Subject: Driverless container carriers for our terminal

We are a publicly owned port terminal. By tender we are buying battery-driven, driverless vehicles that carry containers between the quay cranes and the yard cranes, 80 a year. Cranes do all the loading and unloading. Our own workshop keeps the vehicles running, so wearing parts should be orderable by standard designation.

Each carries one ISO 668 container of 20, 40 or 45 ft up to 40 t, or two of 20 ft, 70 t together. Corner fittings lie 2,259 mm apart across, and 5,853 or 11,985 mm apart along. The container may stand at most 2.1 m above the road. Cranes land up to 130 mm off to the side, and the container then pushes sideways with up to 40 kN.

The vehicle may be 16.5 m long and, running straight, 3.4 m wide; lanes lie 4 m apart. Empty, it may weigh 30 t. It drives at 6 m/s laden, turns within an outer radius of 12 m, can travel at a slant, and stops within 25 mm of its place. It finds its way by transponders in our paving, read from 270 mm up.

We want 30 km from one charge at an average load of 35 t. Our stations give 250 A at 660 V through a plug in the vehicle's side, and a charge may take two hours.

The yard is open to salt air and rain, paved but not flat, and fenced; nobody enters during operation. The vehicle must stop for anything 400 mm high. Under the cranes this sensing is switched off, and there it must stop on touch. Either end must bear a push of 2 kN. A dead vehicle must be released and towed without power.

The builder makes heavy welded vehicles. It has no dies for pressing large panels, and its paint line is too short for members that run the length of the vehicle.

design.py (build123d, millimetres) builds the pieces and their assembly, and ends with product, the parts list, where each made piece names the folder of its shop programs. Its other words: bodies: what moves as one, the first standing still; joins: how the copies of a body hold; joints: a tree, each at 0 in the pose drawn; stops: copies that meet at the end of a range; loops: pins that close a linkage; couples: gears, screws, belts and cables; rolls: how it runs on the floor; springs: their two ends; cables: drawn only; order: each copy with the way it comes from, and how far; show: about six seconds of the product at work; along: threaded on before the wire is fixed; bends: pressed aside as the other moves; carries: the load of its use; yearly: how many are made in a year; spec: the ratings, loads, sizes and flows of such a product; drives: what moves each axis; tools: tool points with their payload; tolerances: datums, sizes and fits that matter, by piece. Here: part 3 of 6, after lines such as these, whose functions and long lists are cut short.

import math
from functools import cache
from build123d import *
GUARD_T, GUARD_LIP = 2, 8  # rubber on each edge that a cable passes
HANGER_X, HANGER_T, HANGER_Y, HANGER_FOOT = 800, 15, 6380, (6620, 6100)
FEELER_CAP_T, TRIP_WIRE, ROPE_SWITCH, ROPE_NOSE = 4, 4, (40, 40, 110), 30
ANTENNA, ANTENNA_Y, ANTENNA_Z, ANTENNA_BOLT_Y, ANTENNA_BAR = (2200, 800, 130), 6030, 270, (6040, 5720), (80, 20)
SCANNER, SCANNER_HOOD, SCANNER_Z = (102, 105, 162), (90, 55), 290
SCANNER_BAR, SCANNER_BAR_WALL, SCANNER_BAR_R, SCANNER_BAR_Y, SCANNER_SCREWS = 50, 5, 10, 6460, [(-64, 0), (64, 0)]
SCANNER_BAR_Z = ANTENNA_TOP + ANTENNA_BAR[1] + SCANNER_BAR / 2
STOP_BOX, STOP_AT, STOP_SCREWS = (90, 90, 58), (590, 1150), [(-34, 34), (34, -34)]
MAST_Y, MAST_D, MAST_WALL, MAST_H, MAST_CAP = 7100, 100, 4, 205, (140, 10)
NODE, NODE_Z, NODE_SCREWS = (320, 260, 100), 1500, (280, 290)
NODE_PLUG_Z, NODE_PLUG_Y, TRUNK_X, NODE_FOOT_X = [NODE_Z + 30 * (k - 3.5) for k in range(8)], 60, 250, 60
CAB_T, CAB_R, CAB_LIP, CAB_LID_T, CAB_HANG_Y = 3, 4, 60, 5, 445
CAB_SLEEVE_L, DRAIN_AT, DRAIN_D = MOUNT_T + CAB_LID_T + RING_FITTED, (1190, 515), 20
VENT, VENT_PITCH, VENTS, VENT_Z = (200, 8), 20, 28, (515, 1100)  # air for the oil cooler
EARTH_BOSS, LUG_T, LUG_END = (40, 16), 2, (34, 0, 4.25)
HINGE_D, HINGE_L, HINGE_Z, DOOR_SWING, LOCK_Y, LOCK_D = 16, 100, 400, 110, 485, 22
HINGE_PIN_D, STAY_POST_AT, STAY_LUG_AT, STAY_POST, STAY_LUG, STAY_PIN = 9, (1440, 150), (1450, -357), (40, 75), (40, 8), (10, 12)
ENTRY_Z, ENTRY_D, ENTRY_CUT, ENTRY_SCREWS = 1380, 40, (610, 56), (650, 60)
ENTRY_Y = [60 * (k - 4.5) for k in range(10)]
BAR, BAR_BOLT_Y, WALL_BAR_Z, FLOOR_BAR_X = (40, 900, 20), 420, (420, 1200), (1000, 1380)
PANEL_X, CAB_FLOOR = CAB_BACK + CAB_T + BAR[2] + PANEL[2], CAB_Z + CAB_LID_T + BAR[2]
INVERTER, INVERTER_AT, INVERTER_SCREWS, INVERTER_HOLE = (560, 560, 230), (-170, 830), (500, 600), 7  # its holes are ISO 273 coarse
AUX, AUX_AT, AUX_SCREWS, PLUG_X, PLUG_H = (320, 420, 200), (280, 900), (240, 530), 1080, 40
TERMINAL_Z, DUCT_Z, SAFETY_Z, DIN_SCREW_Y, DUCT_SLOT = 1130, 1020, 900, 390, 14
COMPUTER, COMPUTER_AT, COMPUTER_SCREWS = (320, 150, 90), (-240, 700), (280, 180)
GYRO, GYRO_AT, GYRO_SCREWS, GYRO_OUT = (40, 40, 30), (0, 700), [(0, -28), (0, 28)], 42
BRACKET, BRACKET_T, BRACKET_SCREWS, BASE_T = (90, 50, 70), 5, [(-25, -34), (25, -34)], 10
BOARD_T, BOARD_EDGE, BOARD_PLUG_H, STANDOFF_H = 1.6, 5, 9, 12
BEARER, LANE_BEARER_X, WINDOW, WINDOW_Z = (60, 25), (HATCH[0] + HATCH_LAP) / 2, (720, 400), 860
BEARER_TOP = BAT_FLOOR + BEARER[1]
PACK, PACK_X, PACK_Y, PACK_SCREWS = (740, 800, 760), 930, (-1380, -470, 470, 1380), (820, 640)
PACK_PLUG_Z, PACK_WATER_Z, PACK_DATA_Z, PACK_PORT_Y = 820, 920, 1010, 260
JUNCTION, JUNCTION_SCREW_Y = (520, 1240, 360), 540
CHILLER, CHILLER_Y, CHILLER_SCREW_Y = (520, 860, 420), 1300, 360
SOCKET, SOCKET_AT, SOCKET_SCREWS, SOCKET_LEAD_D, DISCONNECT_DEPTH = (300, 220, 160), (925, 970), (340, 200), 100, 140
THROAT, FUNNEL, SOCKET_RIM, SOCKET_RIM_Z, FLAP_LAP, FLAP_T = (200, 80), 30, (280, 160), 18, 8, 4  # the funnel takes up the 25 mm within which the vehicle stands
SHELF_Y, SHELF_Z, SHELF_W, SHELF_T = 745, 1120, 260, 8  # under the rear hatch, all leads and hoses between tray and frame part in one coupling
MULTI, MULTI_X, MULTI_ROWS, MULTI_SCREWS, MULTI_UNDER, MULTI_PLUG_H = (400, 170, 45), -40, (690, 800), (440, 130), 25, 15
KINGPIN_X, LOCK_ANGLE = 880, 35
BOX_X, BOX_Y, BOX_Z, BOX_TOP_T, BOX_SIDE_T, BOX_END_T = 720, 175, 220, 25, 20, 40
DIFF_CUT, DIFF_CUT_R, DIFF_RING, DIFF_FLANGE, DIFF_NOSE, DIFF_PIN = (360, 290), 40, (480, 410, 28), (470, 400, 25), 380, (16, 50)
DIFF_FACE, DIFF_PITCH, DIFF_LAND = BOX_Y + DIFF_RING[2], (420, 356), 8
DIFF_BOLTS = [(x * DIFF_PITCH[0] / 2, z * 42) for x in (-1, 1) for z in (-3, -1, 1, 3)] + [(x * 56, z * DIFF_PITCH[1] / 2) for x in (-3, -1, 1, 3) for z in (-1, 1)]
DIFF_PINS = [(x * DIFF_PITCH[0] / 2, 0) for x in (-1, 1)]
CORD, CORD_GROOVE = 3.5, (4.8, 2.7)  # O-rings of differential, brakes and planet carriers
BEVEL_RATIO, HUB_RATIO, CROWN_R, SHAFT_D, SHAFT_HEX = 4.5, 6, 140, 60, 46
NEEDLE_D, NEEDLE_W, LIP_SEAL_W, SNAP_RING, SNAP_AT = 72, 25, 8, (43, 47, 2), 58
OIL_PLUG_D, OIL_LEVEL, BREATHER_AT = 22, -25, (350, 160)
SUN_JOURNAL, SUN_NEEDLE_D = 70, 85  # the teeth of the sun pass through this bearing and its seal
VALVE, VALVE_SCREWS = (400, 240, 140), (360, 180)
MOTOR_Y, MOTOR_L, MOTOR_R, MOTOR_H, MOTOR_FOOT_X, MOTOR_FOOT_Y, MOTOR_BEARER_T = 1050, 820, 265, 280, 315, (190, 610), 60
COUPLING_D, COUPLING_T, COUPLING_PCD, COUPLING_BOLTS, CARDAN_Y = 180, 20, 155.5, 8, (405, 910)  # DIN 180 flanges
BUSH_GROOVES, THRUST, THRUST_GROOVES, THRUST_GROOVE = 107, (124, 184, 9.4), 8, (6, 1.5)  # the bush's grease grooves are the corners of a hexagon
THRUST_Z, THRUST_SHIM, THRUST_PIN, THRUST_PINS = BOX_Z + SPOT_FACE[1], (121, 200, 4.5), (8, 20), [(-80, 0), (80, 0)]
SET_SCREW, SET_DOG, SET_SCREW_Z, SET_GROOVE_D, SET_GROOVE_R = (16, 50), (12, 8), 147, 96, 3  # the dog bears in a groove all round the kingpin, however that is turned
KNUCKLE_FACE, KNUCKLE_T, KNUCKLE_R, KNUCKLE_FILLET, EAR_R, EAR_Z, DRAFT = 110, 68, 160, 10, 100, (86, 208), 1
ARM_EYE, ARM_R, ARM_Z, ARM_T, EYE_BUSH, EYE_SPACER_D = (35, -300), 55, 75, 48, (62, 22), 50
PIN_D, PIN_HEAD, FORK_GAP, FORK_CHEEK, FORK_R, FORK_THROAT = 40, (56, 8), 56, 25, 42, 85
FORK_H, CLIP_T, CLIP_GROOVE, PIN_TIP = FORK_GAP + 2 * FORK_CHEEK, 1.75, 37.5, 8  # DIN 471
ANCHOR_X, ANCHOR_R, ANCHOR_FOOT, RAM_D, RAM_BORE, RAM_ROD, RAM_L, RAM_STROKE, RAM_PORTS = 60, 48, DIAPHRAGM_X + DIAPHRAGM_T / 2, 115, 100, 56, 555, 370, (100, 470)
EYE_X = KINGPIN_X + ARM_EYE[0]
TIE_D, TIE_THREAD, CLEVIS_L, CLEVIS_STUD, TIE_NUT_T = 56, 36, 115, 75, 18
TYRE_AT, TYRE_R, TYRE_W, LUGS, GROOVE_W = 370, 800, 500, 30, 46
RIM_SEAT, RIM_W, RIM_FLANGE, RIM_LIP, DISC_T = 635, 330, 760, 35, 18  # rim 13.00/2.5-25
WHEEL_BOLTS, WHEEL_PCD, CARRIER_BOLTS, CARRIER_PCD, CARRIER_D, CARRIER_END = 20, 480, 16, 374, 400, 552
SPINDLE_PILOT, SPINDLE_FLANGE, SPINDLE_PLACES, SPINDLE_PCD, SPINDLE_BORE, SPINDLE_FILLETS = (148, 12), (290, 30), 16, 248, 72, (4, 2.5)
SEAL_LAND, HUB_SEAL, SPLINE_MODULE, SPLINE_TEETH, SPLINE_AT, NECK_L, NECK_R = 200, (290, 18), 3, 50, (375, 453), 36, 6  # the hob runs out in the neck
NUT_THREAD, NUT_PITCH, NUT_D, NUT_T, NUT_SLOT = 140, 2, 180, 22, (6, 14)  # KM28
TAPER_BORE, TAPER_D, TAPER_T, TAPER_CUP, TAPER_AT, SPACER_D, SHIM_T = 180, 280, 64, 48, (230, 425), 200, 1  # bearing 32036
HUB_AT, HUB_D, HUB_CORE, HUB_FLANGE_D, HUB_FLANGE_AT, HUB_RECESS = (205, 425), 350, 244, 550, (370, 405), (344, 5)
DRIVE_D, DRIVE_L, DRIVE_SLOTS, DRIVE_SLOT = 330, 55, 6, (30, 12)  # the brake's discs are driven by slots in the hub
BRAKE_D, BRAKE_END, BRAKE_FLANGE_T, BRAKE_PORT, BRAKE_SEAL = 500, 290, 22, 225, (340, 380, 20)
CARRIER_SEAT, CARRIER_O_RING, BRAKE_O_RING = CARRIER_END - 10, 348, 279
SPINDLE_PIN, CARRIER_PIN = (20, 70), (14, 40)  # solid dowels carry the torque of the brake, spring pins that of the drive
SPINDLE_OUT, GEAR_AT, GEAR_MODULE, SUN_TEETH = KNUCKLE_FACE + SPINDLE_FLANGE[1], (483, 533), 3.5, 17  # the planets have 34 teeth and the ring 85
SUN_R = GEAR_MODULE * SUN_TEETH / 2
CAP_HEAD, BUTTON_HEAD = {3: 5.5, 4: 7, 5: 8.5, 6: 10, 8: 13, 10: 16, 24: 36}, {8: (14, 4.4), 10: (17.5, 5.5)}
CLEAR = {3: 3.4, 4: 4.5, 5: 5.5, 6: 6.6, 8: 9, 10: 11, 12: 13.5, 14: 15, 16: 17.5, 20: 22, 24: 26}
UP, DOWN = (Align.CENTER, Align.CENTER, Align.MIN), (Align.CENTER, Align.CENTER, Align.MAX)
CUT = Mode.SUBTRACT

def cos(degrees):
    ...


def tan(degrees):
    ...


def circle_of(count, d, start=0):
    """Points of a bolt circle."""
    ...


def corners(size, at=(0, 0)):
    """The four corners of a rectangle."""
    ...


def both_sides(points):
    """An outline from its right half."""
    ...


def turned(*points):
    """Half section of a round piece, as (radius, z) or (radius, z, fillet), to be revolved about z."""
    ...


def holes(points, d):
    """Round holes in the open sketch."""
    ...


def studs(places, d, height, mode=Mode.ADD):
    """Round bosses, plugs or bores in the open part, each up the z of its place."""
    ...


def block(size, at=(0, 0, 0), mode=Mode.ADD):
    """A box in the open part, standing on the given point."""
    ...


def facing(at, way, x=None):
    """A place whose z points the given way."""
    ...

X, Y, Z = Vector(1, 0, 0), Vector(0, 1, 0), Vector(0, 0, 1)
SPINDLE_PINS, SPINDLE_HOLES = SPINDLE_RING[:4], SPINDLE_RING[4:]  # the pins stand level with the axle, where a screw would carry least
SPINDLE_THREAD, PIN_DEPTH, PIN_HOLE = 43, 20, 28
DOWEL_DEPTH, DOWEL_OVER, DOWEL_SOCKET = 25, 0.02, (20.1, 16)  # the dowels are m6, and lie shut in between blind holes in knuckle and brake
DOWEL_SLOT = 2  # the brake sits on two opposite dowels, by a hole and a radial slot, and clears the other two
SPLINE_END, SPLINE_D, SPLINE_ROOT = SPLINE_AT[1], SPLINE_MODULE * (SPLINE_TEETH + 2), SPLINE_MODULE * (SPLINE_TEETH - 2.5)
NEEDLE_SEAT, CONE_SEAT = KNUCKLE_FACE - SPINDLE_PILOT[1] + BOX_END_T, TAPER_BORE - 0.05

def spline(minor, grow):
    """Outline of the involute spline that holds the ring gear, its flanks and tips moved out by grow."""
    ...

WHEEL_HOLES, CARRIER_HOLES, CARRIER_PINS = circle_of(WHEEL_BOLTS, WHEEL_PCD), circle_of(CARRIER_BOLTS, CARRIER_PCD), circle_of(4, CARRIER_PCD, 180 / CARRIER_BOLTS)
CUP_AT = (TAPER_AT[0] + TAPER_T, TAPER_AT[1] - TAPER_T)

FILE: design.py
@cache
def shoulder_screw(shoulder, head, thread, socket):
    """Each is a diameter and a length; z = 0 is the face of the shoulder. Without a socket, the head is slotted."""
    top = shoulder[1] + head[1]
    with BuildPart() as screw:
        Cylinder(thread[0] / 2, thread[1], align=DOWN)
        studs([(0, 0)], *shoulder)
        studs([(0, 0, shoulder[1])], *head)
        with BuildSketch(Plane.XY.offset(top)):
            if socket:
                RegularPolygon(socket / 2, 6, major_radius=False)
            else:
                Rectangle(head[0], thread[0] / 4)
        extrude(amount=-head[1] / 2, mode=CUT)
    return screw.part


def make_set_screw():
    """ISO 4028; z = 0 is the tip of its dog point."""
    (d, length), dog = SET_SCREW, SET_DOG
    with BuildPart() as screw:
        studs([(0, 0)], *dog)
        studs([(0, 0, dog[1])], d, length - dog[1])
        with BuildSketch(Plane.XY.offset(length)):
            RegularPolygon(d / 4, 6, major_radius=False)
        extrude(amount=-10, mode=CUT)
    return screw.part


@cache
def plain_ring(bore, d, h):
    """A bush, needle bearing, boss or magnet."""
    with BuildPart() as ring:
        Cylinder(d / 2, h, align=UP)
        if bore:
            Cylinder(bore / 2, h, align=UP, mode=CUT)
    return ring.part


@cache
def lip_seal(bore, d, h):
    r, lip, t = d / 2, bore / 2, h / 5
    with BuildPart() as seal:
        revolve(turned((r, 0), (r, h), (r - t, h), (r - t, t), (lip + 1.5 * t, t), (lip + 1.5 * t, h - t), (lip, h - t), (lip, h - 2 * t), (lip + t / 2, 0)), Axis.Z)
    return seal.part


def make_thrust_seal():
    """V-ring, as it sits stretched on the thrust washer; its lip lies on the shim."""
    r, h = THRUST[1] / 2, THRUST_Z - EAR_Z[1] - THRUST_SHIM[2]
    with BuildPart() as seal:
        revolve(turned((r, 0), (r + 5, 0), (r + 5, 4.5), (r + 2, 5), (r + 7.5, h - 0.8), (r + 6.5, h + 0.2), (r, 6)), Axis.Z)
    return seal.part


def make_eye_bush():
    """A spherical plain bearing with a spacer on each side, drawn as one"""
    with BuildPart() as bush:
        Cylinder(EYE_BUSH[0] / 2, EYE_BUSH[1])
        Cylinder(EYE_SPACER_D / 2, FORK_GAP - 0.4)
        Cylinder(PIN_D / 2, FORK_GAP, mode=CUT)
    return bush.part


def diff_seal_line(out=0):
    """The line of the O-ring round the differential's opening."""
    land = DIFF_LAND + out
    return RectangleRounded(DIFF_CUT[0] + 2 * land, DIFF_CUT[1] + 2 * land, DIFF_CUT_R + land, mode=Mode.PRIVATE)


def make_differential_o_ring():
    """All O-rings are drawn round; the flanges squeeze them by 23%."""
    line = diff_seal_line().wire()
    with BuildPart() as ring:
        with BuildSketch(Plane(line @ 0, z_dir=line % 0)):
            Circle(CORD / 2)
        sweep(path=line)
    return ring.part


def o_ring(bore):
    with BuildPart() as ring:
        Torus((bore + CORD) / 2, CORD / 2)
    return ring.part


def o_ring_groove(bore, z):
    """Its groove in the open part, up from a face at z."""
    with Locations((0, 0, z)):
        add(plain_ring(bore + CORD - CORD_GROOVE[0], bore + CORD + CORD_GROOVE[0], CORD_GROOVE[1]), mode=CUT)


def make_spindle_pin():
    """ISO 8734."""
    d, length = SPINDLE_PIN
    with BuildPart() as pin:
        Cylinder((d + DOWEL_OVER) / 2, length, align=UP)
        chamfer(pin.edges().filter_by(GeomType.CIRCLE), d / 10)
    return pin.part


@cache
def spring_pin(d, length):
    """ISO 8752, as it sits in its hole."""
    with BuildPart() as pin:
        Cylinder(d / 2, length, align=UP)
        chamfer(pin.edges().filter_by(GeomType.CIRCLE), 1)
        Cylinder(0.3 * d, length, align=UP, mode=CUT)
        block((0.12 * d, d, length), (0, -d / 2, 0), CUT)
    return pin.part


def screw_plug(d, length, across):
    with BuildPart() as plug:
        Cylinder(d / 2, length, align=DOWN)
        Cylinder(d / 2 + 2.5, 4, align=UP)
        with BuildSketch():
            RegularPolygon(across / 2, 6, major_radius=False)
        extrude(amount=12)
    return plug.part


def make_breather():
    plug = screw_plug(OIL_PLUG_D, 14, 19)
    with BuildPart() as breather:
        add(plug)
        studs([(0, 0, 12)], 20, 14)
        studs([(0, 0, -14)], 8, 34, CUT)
        studs([facing((-10, 0, 17), X)], 4, 20, CUT)
    return breather.part


def make_grease_nipple():
    with BuildPart() as nipple:
        revolve(turned((0, -5.5), (5, -5.5), (5, 0), (3, 0), (3, 3), (2.45, 4.4), (2.45, 5.8), (3.25, 6.8), (3.25, 7.9), (1.6, 10.5), (0, 10.5)), Axis.Z)
        with BuildSketch():
            RegularPolygon(5.5, 6, major_radius=False)
        extrude(amount=3)
    return nipple.part


def make_earth_lug():
    """Its barrel lies along x."""
    with BuildPart() as lug:
        with BuildSketch():
            Circle(7.5)
            Rectangle(18, 8, align=(Align.MIN, Align.CENTER))
            holes([(0, 0)], 8.4)
        extrude(amount=LUG_T)
        studs([facing(LUG_END, -X)], 2 * LUG_END[2], 20)
    return lug.part


def edge_guard(opening, t):
    """A rubber channel round an opening in a plate of thickness t."""
    lip, way_through = offset(opening, GUARD_LIP), offset(opening, -GUARD_T)
    plate = lip - opening
    with BuildPart() as guard:
        extrude(lip, t / 2 + GUARD_T, both=True)
        extrude(plate, t / 2, both=True, mode=CUT)
        extrude(way_through, t, both=True, mode=CUT)
    return guard.part


def make_mast_grommet():
    r, bore = MAST_D / 2 - MAST_WALL, 3.5
    with BuildPart() as grommet:
        revolve(turned((bore, -4), (MAST_D / 2, -4), (MAST_D / 2, 0), (r, 0), (r, 20), (r - 5, 20), (r - 5, 0), (bore, 0)), Axis.Z)
    return grommet.part


def make_drain_valve():
    r = DRAIN_D / 2
    with BuildPart() as valve:
        revolve(turned((0, -8), (4, -8), (r + 3, -2), (r + 3, 0), (r, 0), (r, CAB_LID_T), (r + 1.5, CAB_LID_T), (r, CAB_LID_T + 1.5), (r - 2, CAB_LID_T + 1.5), (r - 2, -1), (0, -6)), Axis.Z)
    return valve.part


def make_circlip():
    with BuildPart() as clip:
        with BuildSketch():
            Circle(CLIP_GROOVE / 2 + 5)
            Circle(CLIP_GROOVE / 2, mode=CUT)
            with Locations((CLIP_GROOVE / 2, 0)):
                Rectangle(14, 6, mode=CUT)
        extrude(amount=-CLIP_T)
    return clip.part


def make_snap_ring():
    """Springs out into the side gear and keeps the half shaft in it."""
    with BuildPart() as ring:
        with BuildSketch():
            Circle(SNAP_RING[1] / 2)
            Circle(SNAP_RING[0] / 2, mode=CUT)
            with Locations((SNAP_RING[0] / 2, 0)):
                Rectangle(10, 8, mode=CUT)
        extrude(amount=SNAP_RING[2])
    return ring.part


def make_tie_nut():
    with BuildPart() as nut:
        with BuildSketch():
            RegularPolygon(27.5, 6, major_radius=False)
            holes([(0, 0)], TIE_THREAD)
        extrude(amount=TIE_NUT_T)
    return nut.part


def make_spindle_nut():
    with BuildPart() as nut:
        with BuildSketch():
            Circle(NUT_D / 2)
            holes([(0, 0)], NUT_THREAD)
            with PolarLocations(NUT_D / 2, 4):
                Rectangle(2 * NUT_SLOT[0], NUT_SLOT[1], mode=CUT)
        extrude(amount=NUT_T)
    return nut.part


def make_standoff():
    with BuildPart() as standoff:
        with BuildSketch():
            RegularPolygon(2.75, 6, major_radius=False)
        extrude(amount=STANDOFF_H)
        Cylinder(1.5, 6, align=DOWN)
        studs([(0, 0, STANDOFF_H - 7)], 3, 7, CUT)
    return standoff.part


# ======== Bought: wheel, bearings and gearing; the teeth aren't drawn: sun and ring stand at their tips, the planets at their roots ========
def make_tyre():
    seat, bead, flange, w = RIM_SEAT / 2, RIM_W / 2, RIM_FLANGE / 2 + 1, TYRE_W / 2
    heel, bulge, shoulder, tread, crown = (flange + 10, bead + 32), (600, w), (TYRE_R - 45, w - 14), (TYRE_R - 14, w - 45), (TYRE_R - 110, w - 75)
    groove = [(TYRE_R - 35, 35), (TYRE_R + 5, 20), (TYRE_R + 5, w + 5), (TYRE_R - 140, w + 5), (TYRE_R - 110, w - 18), (TYRE_R - 55, w - 55)]
    with BuildPart() as cutter:
        with BuildSketch(Plane.XZ):
            Polygon(*groove, align=None)
        extrude(amount=GROOVE_W / 2, both=True)
    with BuildPart() as tyre:
        with BuildSketch(Plane.XZ):
            with BuildLine():
                Polyline((seat, bead - 55), (seat, bead), (flange, bead), heel)
                ThreePointArc(heel, bulge, shoulder)
                Line(shoulder, tread)
                ThreePointArc((seat, bead - 55), (560, w - 40), crown)
                mirror(about=Plane.XZ)
                ThreePointArc(tread, (TYRE_R, 0), (tread[0], -tread[1]))
                ThreePointArc(crown, (crown[0] + 30, 0), (crown[0], -crown[1]))
            make_face()
        revolve(axis=Axis.Z)
        with Locations(*[Rot(0, 0, 180 * k / LUGS) * Rot(180 * k, 0, 0) for k in range(2 * LUGS)]):
            add(cutter.part, mode=CUT)
    return tyre.part


def make_rim():
    """Base with its disc, two side rings, bead band and lock ring."""
    seat, bead, flange, edge = RIM_SEAT / 2, RIM_W / 2, RIM_FLANGE / 2, RIM_W / 2 + RIM_LIP
    base, disc = seat - 14, HUB_FLANGE_AT[1] - TYRE_AT
    lip = [(seat, bead), (flange - 14, bead), (flange, bead + 12), (flange, edge - 4), (flange - 4, edge), (flange - 14, edge), (flange - 24, bead + 18), (seat + 14, bead + 18)]
    lock = [(seat + 12, edge - 4), (seat - 2, edge - 4), (seat - 3, edge - 10), (seat - 6, edge - 10), (seat - 7, edge), (base - 8, edge), (base - 8, bead - 20), (base, bead - 35)]
    with BuildPart() as rim:
        revolve(turned(*lip, *lock, (base, disc + DISC_T), (CARRIER_D / 2 + 0.2, disc + DISC_T), (CARRIER_D / 2 + 0.2, disc), (base, disc), (base, -bead - 18), *[(r, -z) for r, z in reversed(lip)]), Axis.Z)
        studs([(*p, disc) for p in WHEEL_HOLES], CLEAR[24], DISC_T, CUT)
        with Locations(Rot(0, 0, 180 / WHEEL_BOLTS)):  # valve
            studs([(base - 16, 0, disc + DISC_T)], 12, 100)
    return rim.part


def race(z):
    """Radius of the taper bearing's outer raceway, z from the cup's back."""
    return TAPER_D / 2 - 17 + z * tan(15)


ROLLER_D, ROLLER_L, ROLLER_AT = 20, 42, 28


def make_bearing_cup():
    """Drawn with the set of rollers in it."""
    with BuildPart() as cup:
        revolve(turned((race(0), 0), (TAPER_D / 2 - 2, 0), (TAPER_D / 2, 2), (TAPER_D / 2, TAPER_CUP), (race(TAPER_CUP), TAPER_CUP)), Axis.Z)
        with PolarLocations(race(ROLLER_AT) - (ROLLER_D / 2 - 0.5) / cos(15), 24):
            with Locations((0, 0, ROLLER_AT)):
                Cylinder(ROLLER_D / 2, ROLLER_L, rotation=(0, 15, 0))
    return cup.part


def make_bearing_cone():
    bore, gap, rib = TAPER_BORE / 2, (ROLLER_D - 0.45) / cos(15), TAPER_CUP + 5.5
    with BuildPart() as cone:
        revolve(turned((bore, 0), (race(0) - gap, 0), (race(rib) - gap, rib), (race(TAPER_CUP) - 14, rib), (race(TAPER_CUP) - 14, TAPER_T), (bore + 3, TAPER_T), (bore, TAPER_T - 3)), Axis.Z)
    return cone.part


NUT_LOCK = (NUT_D / 2 - NUT_SLOT[0] + CAP_HEAD[8] / 2, 0)  # the head of a screw stands in one of the nut's slots
NUT_LOCK_HOLES = circle_of(5, 2 * NUT_LOCK[0])


def make_ring_gear():
    """Its splined hub carries the outer cone; the tips of its teeth clear the fillets in the spindle's roots."""
    ring, web, boss, seat, start, teeth = SUN_R * (HUB_RATIO - 1), TAPER_AT[1], race(TAPER_CUP) - 16, CONE_SEAT / 2, CUP_AT[1] + 2, spline(SPLINE_ROOT + 2, 0.05)
    with BuildPart() as gear:
        revolve(turned((0, start), (seat - 1, start), (seat, start + 2), (seat, web), (boss, web), (boss, web + 8), (ring + 18, web + 8), (ring + 18, GEAR_AT[1]), (ring - GEAR_MODULE, GEAR_AT[1]), (ring - GEAR_MODULE, SPLINE_END), (0, SPLINE_END)), Axis.Z)
        with BuildSketch(Plane.XY.offset(start)):
            add(teeth)
        extrude(amount=SPLINE_END - start, mode=CUT)
        studs([(*p, SPLINE_END - 20) for p in NUT_LOCK_HOLES], 8, 20, CUT)
    return gear.part


def make_planet_carrier():
    """The pot that closes the hub, with three planets on their pins."""
    r, wall, first, floor = CARRIER_D / 2, HUB_RECESS[0] / 2 - 2, HUB_AT[1], GEAR_AT[1] + 2
    planets = circle_of(3, SUN_R * HUB_RATIO)
    with BuildPart() as carrier:
        revolve(turned((0, GEAR_AT[1] + 0.5), (20, GEAR_AT[1] + 0.5), (20, floor), (wall, floor), (wall, first - 4), (wall + 1.9, first - 4), (wall + 1.9, first), (r, first), (r, CARRIER_SEAT - 2),
                       (r - 2, CARRIER_SEAT), (wall, CARRIER_SEAT), (wall - 12, CARRIER_END), (75, CARRIER_END), (70, CARRIER_END + 5), (0, CARRIER_END + 5)), Axis.Z)
        o_ring_groove(CARRIER_O_RING, first)
        studs([(*p, GEAR_AT[0]) for p in planets], SUN_R * (HUB_RATIO - 2) - 2.5 * GEAR_MODULE, GEAR_AT[1] - GEAR_AT[0])
        studs([(*p, GEAR_AT[1]) for p in planets], 50, 4)
        studs([(*p, first) for p in CARRIER_HOLES], CLEAR[12], CARRIER_END - first, CUT)
        studs([(*p, first) for p in CARRIER_PINS], CARRIER_PIN[0], PIN_DEPTH + 2, CUT)
        with BuildSketch(Plane.XY.offset(CARRIER_END)):  # oil plug
            with Locations((120, 0)):
                RegularPolygon(14, 6)
        extrude(amount=8)
    return carrier.part


BALL_R, BELL_R = 48, 68  # constant-velocity joint on the kingpin's axis


def make_sun_shaft():
    r, tips, shoulder = SUN_JOURNAL / 2 - 0.02, SUN_R + GEAR_MODULE, KNUCKLE_FACE - SPINDLE_PILOT[1] - 0.5
    with BuildPart() as shaft:
        Sphere(BELL_R)
        revolve(turned((0, 0), (2 * BELL_R, -2 * BELL_R * tan(16)), (0, -2 * BELL_R)), Axis.Z, mode=CUT)  # the bell's mouth
        revolve(turned((0, BALL_R), (45, BALL_R), (45, shoulder), (r, shoulder), (r, NEEDLE_SEAT + 5), (26, NEEDLE_SEAT + 25), (26, GEAR_AT[0] - 12), (tips, GEAR_AT[0]), (tips, GEAR_AT[1]), (0, GEAR_AT[1])), Axis.Z)
        Sphere(BALL_R + 0.3, mode=CUT)
    return shaft.part


def make_half_shaft():
    r, journal, end = SHAFT_D / 2 - 0.02, BOX_X - KINGPIN_X, 150 - KINGPIN_X
    with BuildPart() as shaft:
        revolve(turned((0, 0), (22, 0), (22, -90), (r, -115), (r, journal - 50), (27, journal - 60), (27, end), (0, end)), Axis.Z)
        Sphere(BALL_R)
        with BuildSketch(Plane.XY.offset(end)):  # spline
            RegularPolygon(SHAFT_HEX / 2 - 0.05, 6, major_radius=False)
        extrude(amount=-100)
        with BuildSketch(Plane.XY.offset(SNAP_AT - KINGPIN_X - 0.1)):
            Circle(SHAFT_HEX)
            Circle(SNAP_RING[0] / 2 - 1, mode=CUT)
        extrude(amount=SNAP_RING[2] + 0.2, mode=CUT)
    return shaft.part


def make_joint_boot():
    """Keeps the grease in the constant-velocity joint; its two clamping bands are left out"""
    bell, shaft, wall = BELL_R + 0.05, SHAFT_D / 2 - 0.02, 3
    folds = [(bell, 6), (bell, -16), (60, -35), (61, -44), (42, -58), (48, -72), (33, -88), (39, -102), (shaft, -115), (shaft, -130)]
    with BuildPart() as boot:
        revolve(turned(*folds, *[(r + wall, z) for r, z in reversed(folds)]), Axis.Z)
    return boot.part


def make_brake_housing():
    """An O-ring outside its bolts seals it to the spindle; the spindle is bolted to the knuckle on flange sealant."""
    r, neck, flange, seal, seal_floor = BRAKE_D / 2, HUB_D / 2, SPINDLE_OUT + BRAKE_FLANGE_T, BRAKE_SEAL[1] / 2, BRAKE_END - BRAKE_SEAL[2]
    with BuildPart() as housing:
        revolve(turned((SEAL_LAND / 2 + 5, SPINDLE_OUT), (r - 10, SPINDLE_OUT), (r, SPINDLE_OUT + 10), (r, BRAKE_END - 8), (r - 8, BRAKE_END), (seal, BRAKE_END), (seal, seal_floor), (neck, seal_floor),
                       (neck, HUB_AT[0] + DRIVE_L), (r - 25, HUB_AT[0] + DRIVE_L), (r - 25, HUB_AT[0] + 4), (neck, HUB_AT[0] + 4), (neck, flange), (SEAL_LAND / 2 + 5, flange)), Axis.Z)
        studs([(*p, SPINDLE_OUT) for p in SPINDLE_HOLES], CLEAR[24], BRAKE_FLANGE_T, CUT)
        studs([(*p, SPINDLE_OUT) for p in SPINDLE_PINS[1::2]], CLEAR[SPINDLE_PIN[0]], DOWEL_SOCKET[1], CUT)
        with BuildSketch(Plane.XY.offset(SPINDLE_OUT)):
            with Locations(SPINDLE_PINS[0]):
                Circle(DOWEL_SOCKET[0] / 2)
            with Locations(SPINDLE_PINS[2]):
                SlotCenterToCenter(DOWEL_SLOT, DOWEL_SOCKET[0], rotation=90 - 180 / SPINDLE_PLACES)
        extrude(amount=DOWEL_SOCKET[1], mode=CUT)
        o_ring_groove(BRAKE_O_RING, SPINDLE_OUT)
        studs([(0, BRAKE_PORT, SPINDLE_OUT - 25)], 24, 25)
    return housing.part


def make_brake_discs():
    with BuildPart() as pack:
        with BuildSketch(*[Plane.XY.offset(HUB_AT[0] + 4.5 + 11 * k) for k in range(5)]):
            Circle(BRAKE_D / 2 - 28)
        extrude(amount=6)
        studs([(0, 0, HUB_AT[0] + 4.5)], DRIVE_D + 24, 50)
        with BuildSketch(Plane.XY.offset(HUB_AT[0])):
            Circle(DRIVE_D / 2 + 0.2)
            with PolarLocations(DRIVE_D / 2, DRIVE_SLOTS):
                RectangleRounded(2 * DRIVE_SLOT[1] - 0.4, DRIVE_SLOT[0] - 0.4, DRIVE_SLOT[1] - 1, mode=CUT)
        extrude(amount=DRIVE_L, mode=CUT)
    return pack.part


def make_diff_carrier():
    """About the axle's middle, with z toward the motor."""
    groove = diff_seal_line(CORD_GROOVE[0] / 2) - diff_seal_line(-CORD_GROOVE[0] / 2)
    with BuildPart() as carrier:
        with BuildSketch(Plane.XY.offset(DIFF_FACE)):
            RectangleRounded(*DIFF_FLANGE[:2], DIFF_CUT_R)
            holes(DIFF_BOLTS, CLEAR[16])
            holes(DIFF_PINS, DIFF_PIN[0])
        extrude(amount=DIFF_FLANGE[2])
        with BuildSketch(Plane.XY.offset(DIFF_FACE)):
            add(groove)
        extrude(amount=CORD_GROOVE[1], mode=CUT)
        with BuildSketch(Plane.XY.offset(DIFF_FACE)):
            RectangleRounded(DIFF_CUT[0] - 6, DIFF_CUT[1] - 6, DIFF_CUT_R)
        extrude(amount=-DIFF_RING[2] - 12)
        with Locations((0, 0, DIFF_FACE + DIFF_FLANGE[2])):
            Cone(135, 80, DIFF_NOSE - DIFF_FACE - DIFF_FLANGE[2], align=UP)
        with BuildSketch(Plane.YZ.offset(110), Plane.YZ.offset(-145)):
            Circle(80)
            Rectangle(160, BOX_Y, align=(Align.CENTER, Align.MIN))
            holes([(0, 0)], 110.1)
        extrude(amount=35)
        studs([(0, 0, CROWN_R)], 70.1, DIFF_NOSE, CUT)
    return carrier.part


COUPLING_HOLES = circle_of(COUPLING_BOLTS, COUPLING_PCD, 180 / COUPLING_BOLTS)


def make_pinion():
    toe, flange = 92, CARDAN_Y[0] - COUPLING_T
    with BuildPart() as pinion:
        revolve(turned((0, toe), (toe / BEVEL_RATIO, toe), (CROWN_R / BEVEL_RATIO, CROWN_R), (CROWN_R / BEVEL_RATIO, CROWN_R + 8), (45, CROWN_R + 8), (45, BOX_Y - 12.2), (35, BOX_Y - 12.2), (35, DIFF_NOSE + 0.2),
                       (50, DIFF_NOSE + 0.2), (50, flange), (COUPLING_D / 2, flange), (COUPLING_D / 2, CARDAN_Y[0]), (0, CARDAN_Y[0])), Axis.Z)
        studs([(*p, flange) for p in COUPLING_HOLES], 14, COUPLING_T, CUT)
    return pinion.part


def make_crown_wheel():
    """With the differential's cage and its two planets; z runs along the axle."""
    teeth = [(85, -85 / BEVEL_RATIO - 0.6), (CROWN_R, -CROWN_R / BEVEL_RATIO - 0.6), (CROWN_R, -70), (85, -75)]
    cage = [(85, 90), (70, 109.8), (55, 109.8), (55, 145), (40.05, 145), (40.05, 70), (68, 70)]
    with BuildPart() as crown:
        revolve(turned(*[(r, -z) for r, z in reversed(cage)], *reversed(teeth), *cage), Axis.Z)
        studs([facing((-75, 0, 0), X)], 24, 150)
        with Locations(facing((40, 0, 0), X), facing((-40, 0, 0), -X)):
            Cone(24, 39.5, 26, align=UP)
    return crown.part


def make_side_gear():
    with BuildPart() as gear:
        revolve(turned((0, 25), (40, 25), (65, 40), (65, 69.8), (40, 69.8), (40, 149.5), (0, 149.5)), Axis.Z)
        with BuildSketch(Plane.XY.offset(49.5)):
            RegularPolygon(SHAFT_HEX / 2, 6, major_radius=False)
        extrude(amount=100, mode=CUT)
        studs([(0, 0, SNAP_AT - 0.1)], SNAP_RING[1], SNAP_RING[2] + 0.2, CUT)
    return gear.part


def make_cardan_shaft():
    length = CARDAN_Y[1] - CARDAN_Y[0]
    half = [(0, 0), (COUPLING_D / 2, 0), (COUPLING_D / 2, 14), (45, 14), (54, 35), (54, 115), (38, 140)]
    with BuildPart() as shaft:
        revolve(turned(*half, *[(r, length - z) for r, z in reversed(half)]), Axis.Z)
        for z in (70, length - 70):  # the cups of the two crosses
            studs([facing((-58, 0, z), X), facing((0, -58, z), Y)], 42, 116)
        studs(COUPLING_HOLES, CLEAR[14], length, CUT)
    return shaft.part

MOTOR_FEET = [(side * MOTOR_FOOT_X, y) for y in MOTOR_FOOT_Y for side in (1, -1)]
MOTOR_GLAND = (-MOTOR_R - 75, 0, sum(MOTOR_FOOT_Y) / 2 + 140)
ENCODER_SCREWS = [(0, -62), (0, 62)]


def make_motor_stator():
    """z runs from the drive end to the encoder; the feet are on top, at -y."""
    core = MOTOR_R - 35
    with BuildPart() as motor:
        revolve(turned((40.05, 0), (110, 0), (core, 45), (core, MOTOR_L - 170), (MOTOR_R, MOTOR_L - 170), (MOTOR_R, MOTOR_L - 40), (core - 20, MOTOR_L), (40.05, MOTOR_L),
                       (40.05, MOTOR_L - 120), (core - 30, MOTOR_L - 120), (core - 30, 600), (141, 600), (141, 160), (core - 30, 160), (core - 30, 70), (40.05, 70)), Axis.Z)
        with BuildSketch(Plane.XY.offset(70)):
            with PolarLocations(core + 14, 28, 180 / 28):
                Rectangle(36, 8)
        extrude(amount=MOTOR_L - 240)
        for y in MOTOR_FOOT_Y:
            with BuildSketch(Plane.XY.offset(y)):
                Polygon(*both_sides([(MOTOR_FOOT_X + 45, -MOTOR_H), (MOTOR_FOOT_X + 45, 35 - MOTOR_H), (MOTOR_FOOT_X - 60, 35 - MOTOR_H), (165, -140)]), align=None)
                Circle(core - 10, mode=CUT)
            extrude(amount=35, both=True)
        studs([facing((x, -MOTOR_H, y), Y) for x, y in MOTOR_FEET], CLEAR[20], 35, CUT)
        block((190, 240, 220), (-core - 85, 0, MOTOR_GLAND[2] - 250))
        studs([(*MOTOR_GLAND[:2], MOTOR_GLAND[2] - 30)], 56, 30)
        studs([(*p, MOTOR_L - 15) for p in ENCODER_SCREWS], 6, 15, CUT)
    return motor.part


def make_motor_rotor():
    flange = CARDAN_Y[1] - MOTOR_Y
    with BuildPart() as rotor:
        revolve(turned((0, flange), (COUPLING_D / 2, flange), (COUPLING_D / 2, flange + COUPLING_T), (55, flange + COUPLING_T), (55, -10), (40, -10), (40, 70.2), (50, 70.2), (50, 160), (140, 160), (140, 600),
                       (50, 600), (50, MOTOR_L - 120.2), (40, MOTOR_L - 120.2), (40, MOTOR_L - 2), (8, MOTOR_L - 2), (8, MOTOR_L + 40), (0, MOTOR_L + 40)), Axis.Z)
        studs([(*p, flange) for p in COUPLING_HOLES], 14, COUPLING_T, CUT)
    return rotor.part


def make_encoder():
    with BuildPart() as encoder:
        with BuildSketch():
            Circle(75)
            holes(ENCODER_SCREWS, CLEAR[6])
        extrude(amount=6)
        Cylinder(50, 60, align=UP)
        studs([facing((0, 0, 35), -X)], 20, 70)
        Cylinder(8.5, 45, align=UP, mode=CUT)
    return encoder.part


# ======== Bought: steering hydraulics; x runs along the cylinder from its anchor pin ========
RAM_PIN = EYE_X - ANCHOR_X
RAM_PORT_Z = RAM_D / 2 + 20


def fork():
    """A clevis about its pin, with its base toward -x."""
    with BuildPart() as clevis:
        with BuildSketch():
            Circle(FORK_R)
            Rectangle(CLEVIS_L, 2 * FORK_R, align=(Align.MAX, Align.CENTER))
            holes([(0, 0)], PIN_D)
        extrude(amount=FORK_H / 2, both=True)
        Box(2 * FORK_THROAT, 2 * FORK_R, FORK_GAP, mode=CUT)
    return clevis.part


def make_clevis():
    head = fork()
    with BuildPart() as clevis:
        add(head)
        studs([facing((-CLEVIS_L, 0, 0), -X)], TIE_THREAD, CLEVIS_STUD)
    return clevis.part


def make_cylinder_barrel():
    base = FORK_R + 18
    with BuildPart() as barrel:
        with BuildSketch():
            Circle(FORK_R)
            Rectangle(base, 2 * FORK_R, align=(Align.MIN, Align.CENTER))
            holes([(0, 0)], PIN_D)
        extrude(amount=ARM_T / 2, both=True)
        Cylinder(EYE_SPACER_D / 2, FORK_GAP - 1)  # the inner ring of its spherical bearing
        Cylinder(PIN_D / 2, FORK_GAP, mode=CUT)
        studs([facing((base, 0, 0), X)], RAM_D, RAM_L - base)
        studs([(x, 0, 0) for x in RAM_PORTS], 34, RAM_PORT_Z)
        studs([facing((base + 20, 0, 0), X)], RAM_BORE, RAM_STROKE + 50, CUT)
        studs([facing((base + 20, 0, 0), X)], RAM_ROD + 0.1, RAM_L, CUT)
    return barrel.part


def make_cylinder_rod():
    head, piston = fork(), FORK_R + 38 + RAM_STROKE / 2 - RAM_PIN
    with BuildPart() as rod:
        add(head)
        studs([facing((piston, 0, 0), X)], RAM_ROD, -piston - CLEVIS_L)
        studs([facing((piston, 0, 0), X)], RAM_BORE - 0.1, 50)
    return rod.part


VALVE_RAM_PORTS, VALVE_BRAKE_PORT, VALVE_SENSOR_PORT, VALVE_FEED_Z = ((ANCHOR_X + RAM_PORTS[0], 65), (90, 115)), (170, 45), (130, 70), 80
PORT_Y = VALVE[1] / 2 + 20


def make_valve_block():
    with BuildPart() as valve:
        block(VALVE)
        studs([facing((side * x, 0, z), -Y) for x, z in VALVE_RAM_PORTS for side in (1, -1)], 30, PORT_Y)
        studs([facing((side * x, 0, z), Y) for x, z in (VALVE_BRAKE_PORT, VALVE_SENSOR_PORT) for side in (1, -1)], 22, PORT_Y)
        studs([facing((x, 0, VALVE_FEED_Z), Y) for x in (*LANES["oil"], LANES["valves"], -LANES["valves"])], 36, PORT_Y)
        block((100, 70, 50), (0, 0, VALVE[2]))
        studs([facing((-130, 0, VALVE[2] + 25), X)], 46, 260)  # solenoids
        studs(corners(VALVE_SCREWS), CLEAR[10], VALVE[2], CUT)
    return valve.part


def threaded_sensor(d, length):
    """A threaded barrel with a lock nut at z = 0, its face at -length, and a plug."""
    with BuildPart() as sensor:
        Cylinder(d / 2, length, align=DOWN)
        with BuildSketch():
            RegularPolygon(2 * d / 3, 6, major_radius=False)
        extrude(amount=5)
        Cylinder(d / 2 - 1, 40, align=UP)
    return sensor.part


def make_pad_sensor():
    with BuildPart() as sensor:
        Cylinder(15, 55, align=DOWN)
        Cylinder(7, 75, align=DOWN)
    return sensor.part


def make_rope_switch():
    """Its threaded nose points down into the feeler arm, and takes the wire."""
    with BuildPart() as switch:
        Cylinder(18 / 2, ROPE_NOSE, align=DOWN)
        with BuildSketch():
            RegularPolygon(12, 6, major_radius=False)
        extrude(amount=5)
        with BuildSketch(Plane.XY.offset(5)):
            RectangleRounded(*ROPE_SWITCH[:2], 10)
        extrude(amount=ROPE_SWITCH[2] - 20)
        studs([(0, 0, 5)], 20, ROPE_SWITCH[2] - 5)
    return switch.part


SCANNER_PLUG = (0, SCANNER_Z + SCANNER[2] + 20 - SCANNER_BAR_Z, SCANNER[1] / 2)


def make_scanner():
    """It hangs with its optics downward, under the bumper's trip wire; z points ahead and y up."""
    (width, depth, height), (hood, hood_h), foot = SCANNER, SCANNER_HOOD, SCANNER_Z - SCANNER_BAR_Z
    with BuildPart() as scanner:
        with BuildSketch(Plane.XZ.offset(-foot - hood_h)):
            with Locations((0, depth / 2)):
                RectangleRounded(width, depth, 8)
        extrude(amount=hood_h - height)
        with Locations(facing((0, foot, depth / 2), Y)):
            Cone(hood / 2 - 8, hood / 2, hood_h, align=UP)
        with BuildSketch():
            RectangleRounded(2 * SCANNER_SCREWS[1][0] + 24, 30, 6)
            holes(SCANNER_SCREWS, CLEAR[6])
        extrude(amount=8)
        studs([facing(SCANNER_PLUG, -Y)], 18, 20)
    return scanner.part


# ======== Bought: lamps, buttons and aerials; z points out of the panel ========
def lamp(size, screws, round_ends):
    with BuildPart() as body:
        with BuildSketch():
            RectangleRounded(*size[:2], round_ends)
        extrude(amount=size[2])
        fillet(body.edges().group_by(Axis.Z)[-1], 6)
        studs(screws, CLEAR[5], size[2], CUT)
        studs([(*p, 8) for p in screws], 10, size[2], CUT)
    return body.part


STOP_GLAND = (0, -STOP_BOX[1] / 2 - 25, 22)


def make_stop_box():
    with BuildPart() as box:
        with BuildSketch():
            RectangleRounded(*STOP_BOX[:2], 8)
        extrude(amount=STOP_BOX[2])
        fillet(box.edges().group_by(Axis.Z)[-1], 4)
        studs([facing(STOP_GLAND, Y)], 22, 30)
        studs([(0, 0, STOP_BOX[2])], 30, 10)
        studs([(0, 0, STOP_BOX[2] - 10)], 18, 20, CUT)
        studs(STOP_SCREWS, CLEAR[5], STOP_BOX[2], CUT)
        studs([(*p, 8) for p in STOP_SCREWS], 10, STOP_BOX[2], CUT)
    return box.part


def make_stop_head():
    with BuildPart() as head:
        studs([(0, 0, STOP_BOX[2] + 16)], 40, 16)
        fillet(head.edges().group_by(Axis.Z)[-1], 8)
        studs([(0, 0, STOP_BOX[2] - 4)], 18, 22)
    return head.part


def make_aerial():
    with BuildPart() as dome:
        Cylinder(38, 52, align=UP)
        fillet(dome.edges().group_by(Axis.Z)[-1], 34)
        Cylinder(9, 18, align=DOWN)
    return dome.part


ANTENNA_PLUG = (60, 45 - ANTENNA[1] / 2, ANTENNA[2] + 50)


def make_antenna():
    with BuildPart() as antenna:
        with BuildSketch():
            RectangleRounded(*ANTENNA[:2], 20)
        extrude(amount=ANTENNA[2])
        block((100, 80, 100), (0, ANTENNA_PLUG[1], ANTENNA[2]))
        studs([facing(ANTENNA_PLUG, -X)], 26, 2 * ANTENNA_PLUG[0])
        studs([(side * HANGER_X, ANTENNA_Y - y, ANTENNA[2] - 25) for side in (1, -1) for y in ANTENNA_BOLT_Y], 12, 25, CUT)
    return antenna.part


# ======== Bought: electrics. Wall units lie with their back on z = 0 and y up ========
def wall_unit(size, screws, plugs, ribs=0, hole=CLEAR[6]):
    """A case on a base plate; each plug is (place, diameter, height)."""
    with BuildPart() as unit:
        with BuildSketch():
            RectangleRounded(size[0], screws[1] + 24, 6)
            holes(corners(screws), hole)
        extrude(amount=BASE_T)
        with BuildSketch():
            RectangleRounded(*size[:2], 12)
        extrude(amount=size[2])
        if ribs:
            with BuildSketch(Plane.XY.offset(size[2])):
                with GridLocations((size[0] - 40) / ribs, 0, ribs, 1):
                    Rectangle(10, size[1] - 40)
            extrude(amount=-12, mode=CUT)
        for place, d, height in plugs:
            studs([place], d, height)
    return unit.part


def top_plugs(size, at, places):
    return [(facing((y - at[0], size[1] / 2, PLUG_X - PANEL_X), Y), 46, PLUG_H) for y in places]


def make_inverter():
    return wall_unit(INVERTER, INVERTER_SCREWS, top_plugs(INVERTER, INVERTER_AT, ENTRY_Y[:6]), 14, INVERTER_HOLE)


AUX_WATER_Y = (340, 400)


def make_converter():
    return wall_unit(AUX, AUX_SCREWS, top_plugs(AUX, AUX_AT, ENTRY_Y[7:]), 8)


def make_pump_inverter():
    """Its cold plate follows that of the rear traction inverter in the coolant's way."""
    return wall_unit(AUX, AUX_SCREWS, top_plugs(AUX, AUX_AT, [*ENTRY_Y[7:], *AUX_WATER_Y]))


def make_computer():
    return wall_unit(COMPUTER, COMPUTER_SCREWS, [(facing((x, COMPUTER[1] / 2, 50), Y), 20, 20) for x in (-60, 0, 60)], 12)


def make_end_node():
    plugs = [(facing((side * NODE[0] / 2, z - NODE_Z, NODE_PLUG_Y), X * side), 20, 20) for side in (1, -1) for z in NODE_PLUG_Z]
    plugs += [(facing((side * NODE_FOOT_X, -NODE[1] / 2, NODE_PLUG_Y), -Y), 20, 20) for side in (1, 0, -1)]
    return wall_unit(NODE, NODE_SCREWS, plugs, hole=CLEAR[8])


def rail_row(devices):
    """Devices on EN 60715 rail, each kind as (places along it, width, height, depth)."""
    with BuildPart() as row:
        block((2 * DIN_SCREW_Y + 30, 35, 7.5))
        block((2 * DIN_SCREW_Y + 30, 25, 7.5), (0, 0, 1), CUT)
        studs([(-DIN_SCREW_Y, 0), (DIN_SCREW_Y, 0)], CLEAR[5], 1, CUT)
        for centres, w, h, d in devices:
            with Locations(*[(x, 0, 7.5) for x in centres]):
                Box(w, h, 0.7 * d, align=UP)
                Box(w, 45, d, align=UP)
    return row.part


def make_terminal_row():
    return rail_row([([y + x for y in ENTRY_Y for x in (-18, 0, 18)], 17, 70, 60)])


SAFETY_DEVICES = [([-280], 135, 110, 115), ([-185, -135], 45, 110, 115), ([-30], 100, 120, 100), (range(76, 320, 37), 35, 85, 70)]  # controller, its relays, switch, breakers


def make_safety_row():
    return rail_row(SAFETY_DEVICES)


def make_wire_duct():
    """Of the slots along its floor, only the two that take screws are drawn"""
    with BuildPart() as duct:
        block((2 * DIN_SCREW_Y + 30, 60, 60))
        block((2 * DIN_SCREW_Y + 30, 56, 60), (0, 0, 2), CUT)
        with BuildSketch(Plane.XY.offset(20)):
            with GridLocations(30, 0, 25, 1):
                Rectangle(16, 60)
        extrude(amount=40, mode=CUT)
        with BuildSketch():
            with Locations((-DIN_SCREW_Y, 0), (DIN_SCREW_Y, 0)):
                SlotOverall(DUCT_SLOT, CLEAR[5])
        extrude(amount=2, mode=CUT)
    return duct.part


def make_gyro():
    with BuildPart() as gyro:
        block((GYRO[0], GYRO[1] + 32, 5))
        block(GYRO)
        studs(GYRO_SCREWS, CLEAR[5], 5, CUT)
    return gyro.part


def make_cable_entry():
    with BuildPart() as frame:
        with BuildSketch():
            RectangleRounded(ENTRY_SCREWS[0] + 24, ENTRY_SCREWS[1] + 24, 8)
            holes([(y, 0) for y in ENTRY_Y], ENTRY_D)
            holes(corners(ENTRY_SCREWS), 6)
        extrude(amount=-20)
    return frame.part


def footed(size, screws, d):
    """A case that stands on a base plate with four bolt holes."""
    with BuildPart() as case:
        with BuildSketch():
            RectangleRounded(max(size[0], screws[0] + 50), max(size[1], screws[1] + 50), 12)
            holes(corners(screws), CLEAR[d])
        extrude(amount=15)
        with BuildSketch():
            RectangleRounded(*size[:2], 25)
        extrude(amount=size[2])
    return case.part


FLOOR_X, FLOOR_SCREWS = sum(FLOOR_BAR_X) / 2, (FLOOR_BAR_X[1] - FLOOR_BAR_X[0], 2 * BAR_BOLT_Y)
BUFFER, TANK, PUMP_AT, ACCUMULATOR_AT, MANIFOLD_H = (300, 700, 230), (420, 780, 420), (40, -210), (110, 250), 160
PUMP_PLUG, BUFFER_PLUG = (-160, ENTRY_Y[0], 380), (-80, ENTRY_Y[5])


def make_buffer_battery():
    case = footed(BUFFER, FLOOR_SCREWS, 10)
    with BuildPart() as battery:
        add(case)
        studs([(*BUFFER_PLUG, BUFFER[2])], 30, 20)
    return battery.part


def make_oil_tank():
    """With the pump inside, the manifold, filler and hand pump on its lid, and the cooler behind it."""
    case = footed(TANK, FLOOR_SCREWS, 10)
    with BuildPart() as tank:
        add(case)
        block((TANK[0] - 50, TANK[1] - 50, TANK[2] - 45), (0, 0, 15), CUT)
        studs([(*PUMP_AT, 120)], 150, TANK[2] - 140)
        block((120, 330, MANIFOLD_H), (PLUG_X - FLOOR_X, ENTRY_Y[7], TANK[2]))
        studs([(PLUG_X - FLOOR_X, y, TANK[2] + MANIFOLD_H) for y in ENTRY_Y[5:]], 36, 25)
        studs([(130, 50, TANK[2])], 90, 110)
        studs([(20, 50, TANK[2])], 56, 170)  # the hand pump releases the brakes of a dead vehicle
        studs([facing((-10, 50, TANK[2] + 180), X)], 26, 150)
        block((60, VENTS * VENT_PITCH, VENT[0] + 40), (-TANK[0] / 2 - 30, 0, VENT_Z[0] - CAB_FLOOR - VENT[0] / 2 - 20))
        studs([(*ACCUMULATOR_AT, TANK[2] - 28)], 36, 28, CUT)
        studs([(PUMP_AT[0] + x, PUMP_AT[1] + y, TANK[2] - 25) for x, y in circle_of(4, 300, 45)], 12, 25, CUT)
    return tank.part


def make_pump_motor():
    with BuildPart() as motor:
        revolve(turned((0, 0), (165, 0), (165, 15), (105, 15), (115, 60), (115, 420), (130, 420), (130, 520), (100, 550), (0, 550)), Axis.Z)
        with BuildSketch(Plane.XY.offset(70)):
            with PolarLocations(120, 20):
                Rectangle(18, 6)
        extrude(amount=350)
        block((90, 130, 130), (PUMP_PLUG[0] + 10, PUMP_PLUG[1] - PUMP_AT[1], PUMP_PLUG[2] - 150))
        studs([(PUMP_PLUG[0], PUMP_PLUG[1] - PUMP_AT[1], PUMP_PLUG[2] - 20)], 36, 20)
        studs(circle_of(4, 300, 45), CLEAR[12], 15, CUT)
    return motor.part


def make_accumulator():
    with BuildPart() as bottle:
        studs([(0, 0, 30)], 222, 470)
        fillet(bottle.edges().filter_by(GeomType.CIRCLE), 90)
        Cylinder(28, 40, align=UP)
        Cylinder(18, 24, align=DOWN)
        studs([(0, 0, 495)], 30, 60)
    return bottle.part


PACK_PLUG_X = PACK_X - PACK[0] / 2 - 30


def make_battery_pack():
    case = footed(PACK, PACK_SCREWS, 12)
    with BuildPart() as pack:
        add(case)
        with BuildSketch(*[Plane.XY.offset(PACK[2] * k / 4) for k in (1, 2, 3)]):  # seams between the tiers of modules
            Rectangle(PACK[0] + 10, PACK[1] + 10)
            RectangleRounded(PACK[0] - 12, PACK[1] - 12, 20, mode=CUT)
        extrude(amount=8, mode=CUT)
        for y, z, d in [(0, PACK_PLUG_Z, 44), *[(end * PACK_PORT_Y, z, 26) for end in (1, -1) for z in (PACK_DATA_Z, PACK_WATER_Z)]]:
            studs([facing((PACK_PLUG_X - PACK_X, y, z - BEARER_TOP), X)], d, 45)
    return pack.part


JUNCTION_TOP, CHILLER_TOP = BEARER_TOP + JUNCTION[2] + 30, BEARER_TOP + CHILLER[2] + 20
STRING_X, STRING_PLUGS = 200, {y: math.copysign(470 if abs(y) < CHILLER_Y else 560, y) for y in PACK_Y}
LANES = {"bus": -195, "auxiliary bus": -150, "coolant": (-112, -76), "oil": (-30, 30), "valves": 80, "battery": 120, "power pack": 150, "pump": 175, "inverter": 200, "node": 230}  # across the tray
BUS_PLUG_Y, SOCKET_PLUG, MAIN_PLUG_X, MAIN_PLUG_Y, CHILLER_PLUGS = (260, 380), (-20, 560), (-120, -60), (-560, -480), ((60, 560), (60, 930))
COOLANT_Y, WATER_PLUGS = (1000, 1080), ((220, PACK_Y[-1] + PACK_PORT_Y), (220, 920))


def make_junction_box():
    case = footed(JUNCTION, (2 * LANE_BEARER_X, 2 * JUNCTION_SCREW_Y), 12)
    with BuildPart() as box:
        add(case)
        plugs = [(side * STRING_X, y) for side in (1, -1) for y in (0, *STRING_PLUGS.values())] + [SOCKET_PLUG, CHILLER_PLUGS[0], (LANES["battery"], BUS_PLUG_Y[1])]
        plugs += [(LANES[lane], y) for lane in ("bus", "auxiliary bus") for y in BUS_PLUG_Y] + [(x, y) for x in MAIN_PLUG_X for y in MAIN_PLUG_Y]
        studs([(*p, JUNCTION[2]) for p in plugs], 44, 30)
    return box.part


MULTI_TOP, MULTI_FOOT = SHELF_Z + MULTI[2] + MULTI_PLUG_H, SHELF_Z - MULTI_UNDER - MULTI_PLUG_H


def make_battery_coupling():
    """One lever, toward the hatch, frees the upper half with the frame's leads; both halves are drawn as one"""
    sizes = {LANES["bus"]: 44, LANES["auxiliary bus"]: 32} | {x: 30 for x in LANES["coolant"]}
    plugs = [(x, y, d) for x, d in sizes.items() for y in MULTI_ROWS] + [(LANES["battery"], MULTI_ROWS[0], 22)]
    with BuildPart() as coupling:
        with BuildSketch():
            RectangleRounded(MULTI_SCREWS[0] + 30, MULTI[1] + 30, 10)
            holes(corners(MULTI_SCREWS), CLEAR[8])
        extrude(amount=BASE_T)
        with BuildSketch(Plane.XY.offset(-MULTI_UNDER)):
            RectangleRounded(*MULTI[:2], 10)
        extrude(amount=MULTI_UNDER + MULTI[2])
        for x, y, d in plugs:
            studs([(x - MULTI_X, y - SHELF_Y, MULTI_FOOT - SHELF_Z)], d, MULTI_TOP - MULTI_FOOT)
        with BuildSketch(Plane.XY.offset(MULTI[2] - 20)):  # lever
            with Locations((0, MULTI[1] / 2)):
                RectangleRounded(180, 130, 30)
                RectangleRounded(150, 100, 15, mode=CUT)
        extrude(amount=15)
    return coupling.part


def make_chiller():
    case = footed(CHILLER, (2 * LANE_BEARER_X, 2 * CHILLER_SCREW_Y), 12)
    with BuildPart() as chiller:
        add(case)
        ports = [CHILLER_PLUGS[1]] + [(side * x, y) for x, y in WATER_PLUGS for side in (1, -1)] + [(x, y) for x in LANES["coolant"] for y in COOLANT_Y]
        studs([(x, y - CHILLER_Y, CHILLER[2]) for x, y in ports], 30, 20)
        with BuildSketch(Plane.XY.offset(CHILLER[2])):  # fan
            with Locations((0, 150)):
                Circle(190)
                Circle(50, mode=CUT)
                for angle in (0, 60, 120):
                    Rectangle(400, 14, rotation=angle, mode=CUT)
        extrude(amount=-50, mode=CUT)
    return chiller.part


def flanged_case(depth):
    """A case that goes through the opening of a socket stand."""
    with BuildPart() as case:
        with BuildSketch():
            RectangleRounded(SOCKET_SCREWS[0] + 30, SOCKET[1] + 30, 10)
            holes(corners(SOCKET_SCREWS), CLEAR[8])
        extrude(amount=BASE_T)
        with BuildSketch():
            RectangleRounded(*SOCKET[:2], 6)
        extrude(amount=-depth)
    return case.part


THROAT_Z = SOCKET_RIM_Z - FUNNEL
FLAP_HINGE, FLAP = (0, THROAT[1] / 2 + FLAP_LAP, THROAT_Z - FLAP_T / 2), (THROAT[0] + 2 * FLAP_LAP, THROAT[1] + 2 * FLAP_LAP)


def make_charging_socket():
    """The charger's plug comes in through a funnel and a drained chamber. Its contacts are sleeves, set back in bores that no finger enters."""
    case, depth, height = flanged_case(SOCKET[2]), FLAP[1] + FLAP_T, FLAP[1] + FLAP_T + 0.2
    floor = THROAT_Z - depth
    with BuildPart() as socket:
        add(case)
        with BuildSketch():
            RectangleRounded(*SOCKET_RIM, 10)
        extrude(amount=SOCKET_RIM_Z)
        with BuildSketch(Plane.XY.offset(THROAT_Z)):
            RectangleRounded(*THROAT, 10)
        with BuildSketch(Plane.XY.offset(SOCKET_RIM_Z)):
            RectangleRounded(THROAT[0] + 2 * FUNNEL, THROAT[1] + 2 * FUNNEL, 10)
        loft(mode=CUT)
        block((FLAP[0] + 1, height, depth), (0, 0, floor), CUT)
        studs([(x, -15, floor - 40) for x in (-60, 0, 60)], 10.5, 40, CUT)
        studs([(x, 20, floor - 30) for x in (-30, 30)], 5, 30, CUT)  # pilot contacts
        studs([facing((0, 0, floor + 10), -Y)], 10, SOCKET[1], CUT)
        studs([facing((-FLAP[0] / 2 - FLAP_LAP - 0.5, *FLAP_HINGE[1:]), X)], FLAP_T + 0.1, FLAP[0] + 2 * FLAP_LAP + 1, CUT)
    return socket.part


def make_socket_flap():
    """Hangs behind the throat; the plug swings it in and up, and it shuts again as the plug leaves."""
    with BuildPart() as flap:
        block((*FLAP, FLAP_T), (0, 0, THROAT_Z - FLAP_T))
        with Locations(facing(FLAP_HINGE, X)):
            Cylinder(FLAP_T / 2, FLAP[0] + 2 * FLAP_LAP)
    return flap.part


def make_disconnect():
    case = flanged_case(DISCONNECT_DEPTH)
    with BuildPart() as switch:
        add(case)
        studs([(0, 0, -40)], 20.1, 40 + BASE_T, CUT)
    return switch.part


def make_disconnect_handle():
    with BuildPart() as handle:
        studs([(0, 0, -40)], 20, 45 + BASE_T)
        with BuildSketch(Plane.XY.offset(BASE_T + 0.5)):
            Circle(30)
            SlotOverall(170, 26, rotation=90)
            holes([(0, -70)], 9)  # for a padlock
        extrude(amount=16)
    return handle.part


# ======== Bought: door fittings ========
def hinge_half(weld_face, height, bore):
    """Drop profile: a round barrel with a flat to weld on."""
    with BuildPart() as half:
        with BuildSketch():
            Circle(HINGE_D / 2)
            with Locations(weld_face * HINGE_D / 4):
                Rectangle(HINGE_D / 2, HINGE_D / 2)
            holes([(0, 0)], bore)
        extrude(amount=height)
    return half.part


def make_hinge_eye():
    return hinge_half(-X, -HINGE_L / 2, HINGE_PIN_D)


def make_hinge_pin():
    with BuildPart() as pin:
        Cylinder(HINGE_PIN_D / 2, HINGE_L)
        studs([(0, 0, HINGE_L / 2)], HINGE_D - 3, 4)
    return pin.part


def make_hinge_cap():
    return hinge_half(Y, HINGE_L / 2, HINGE_PIN_D + 0.1)
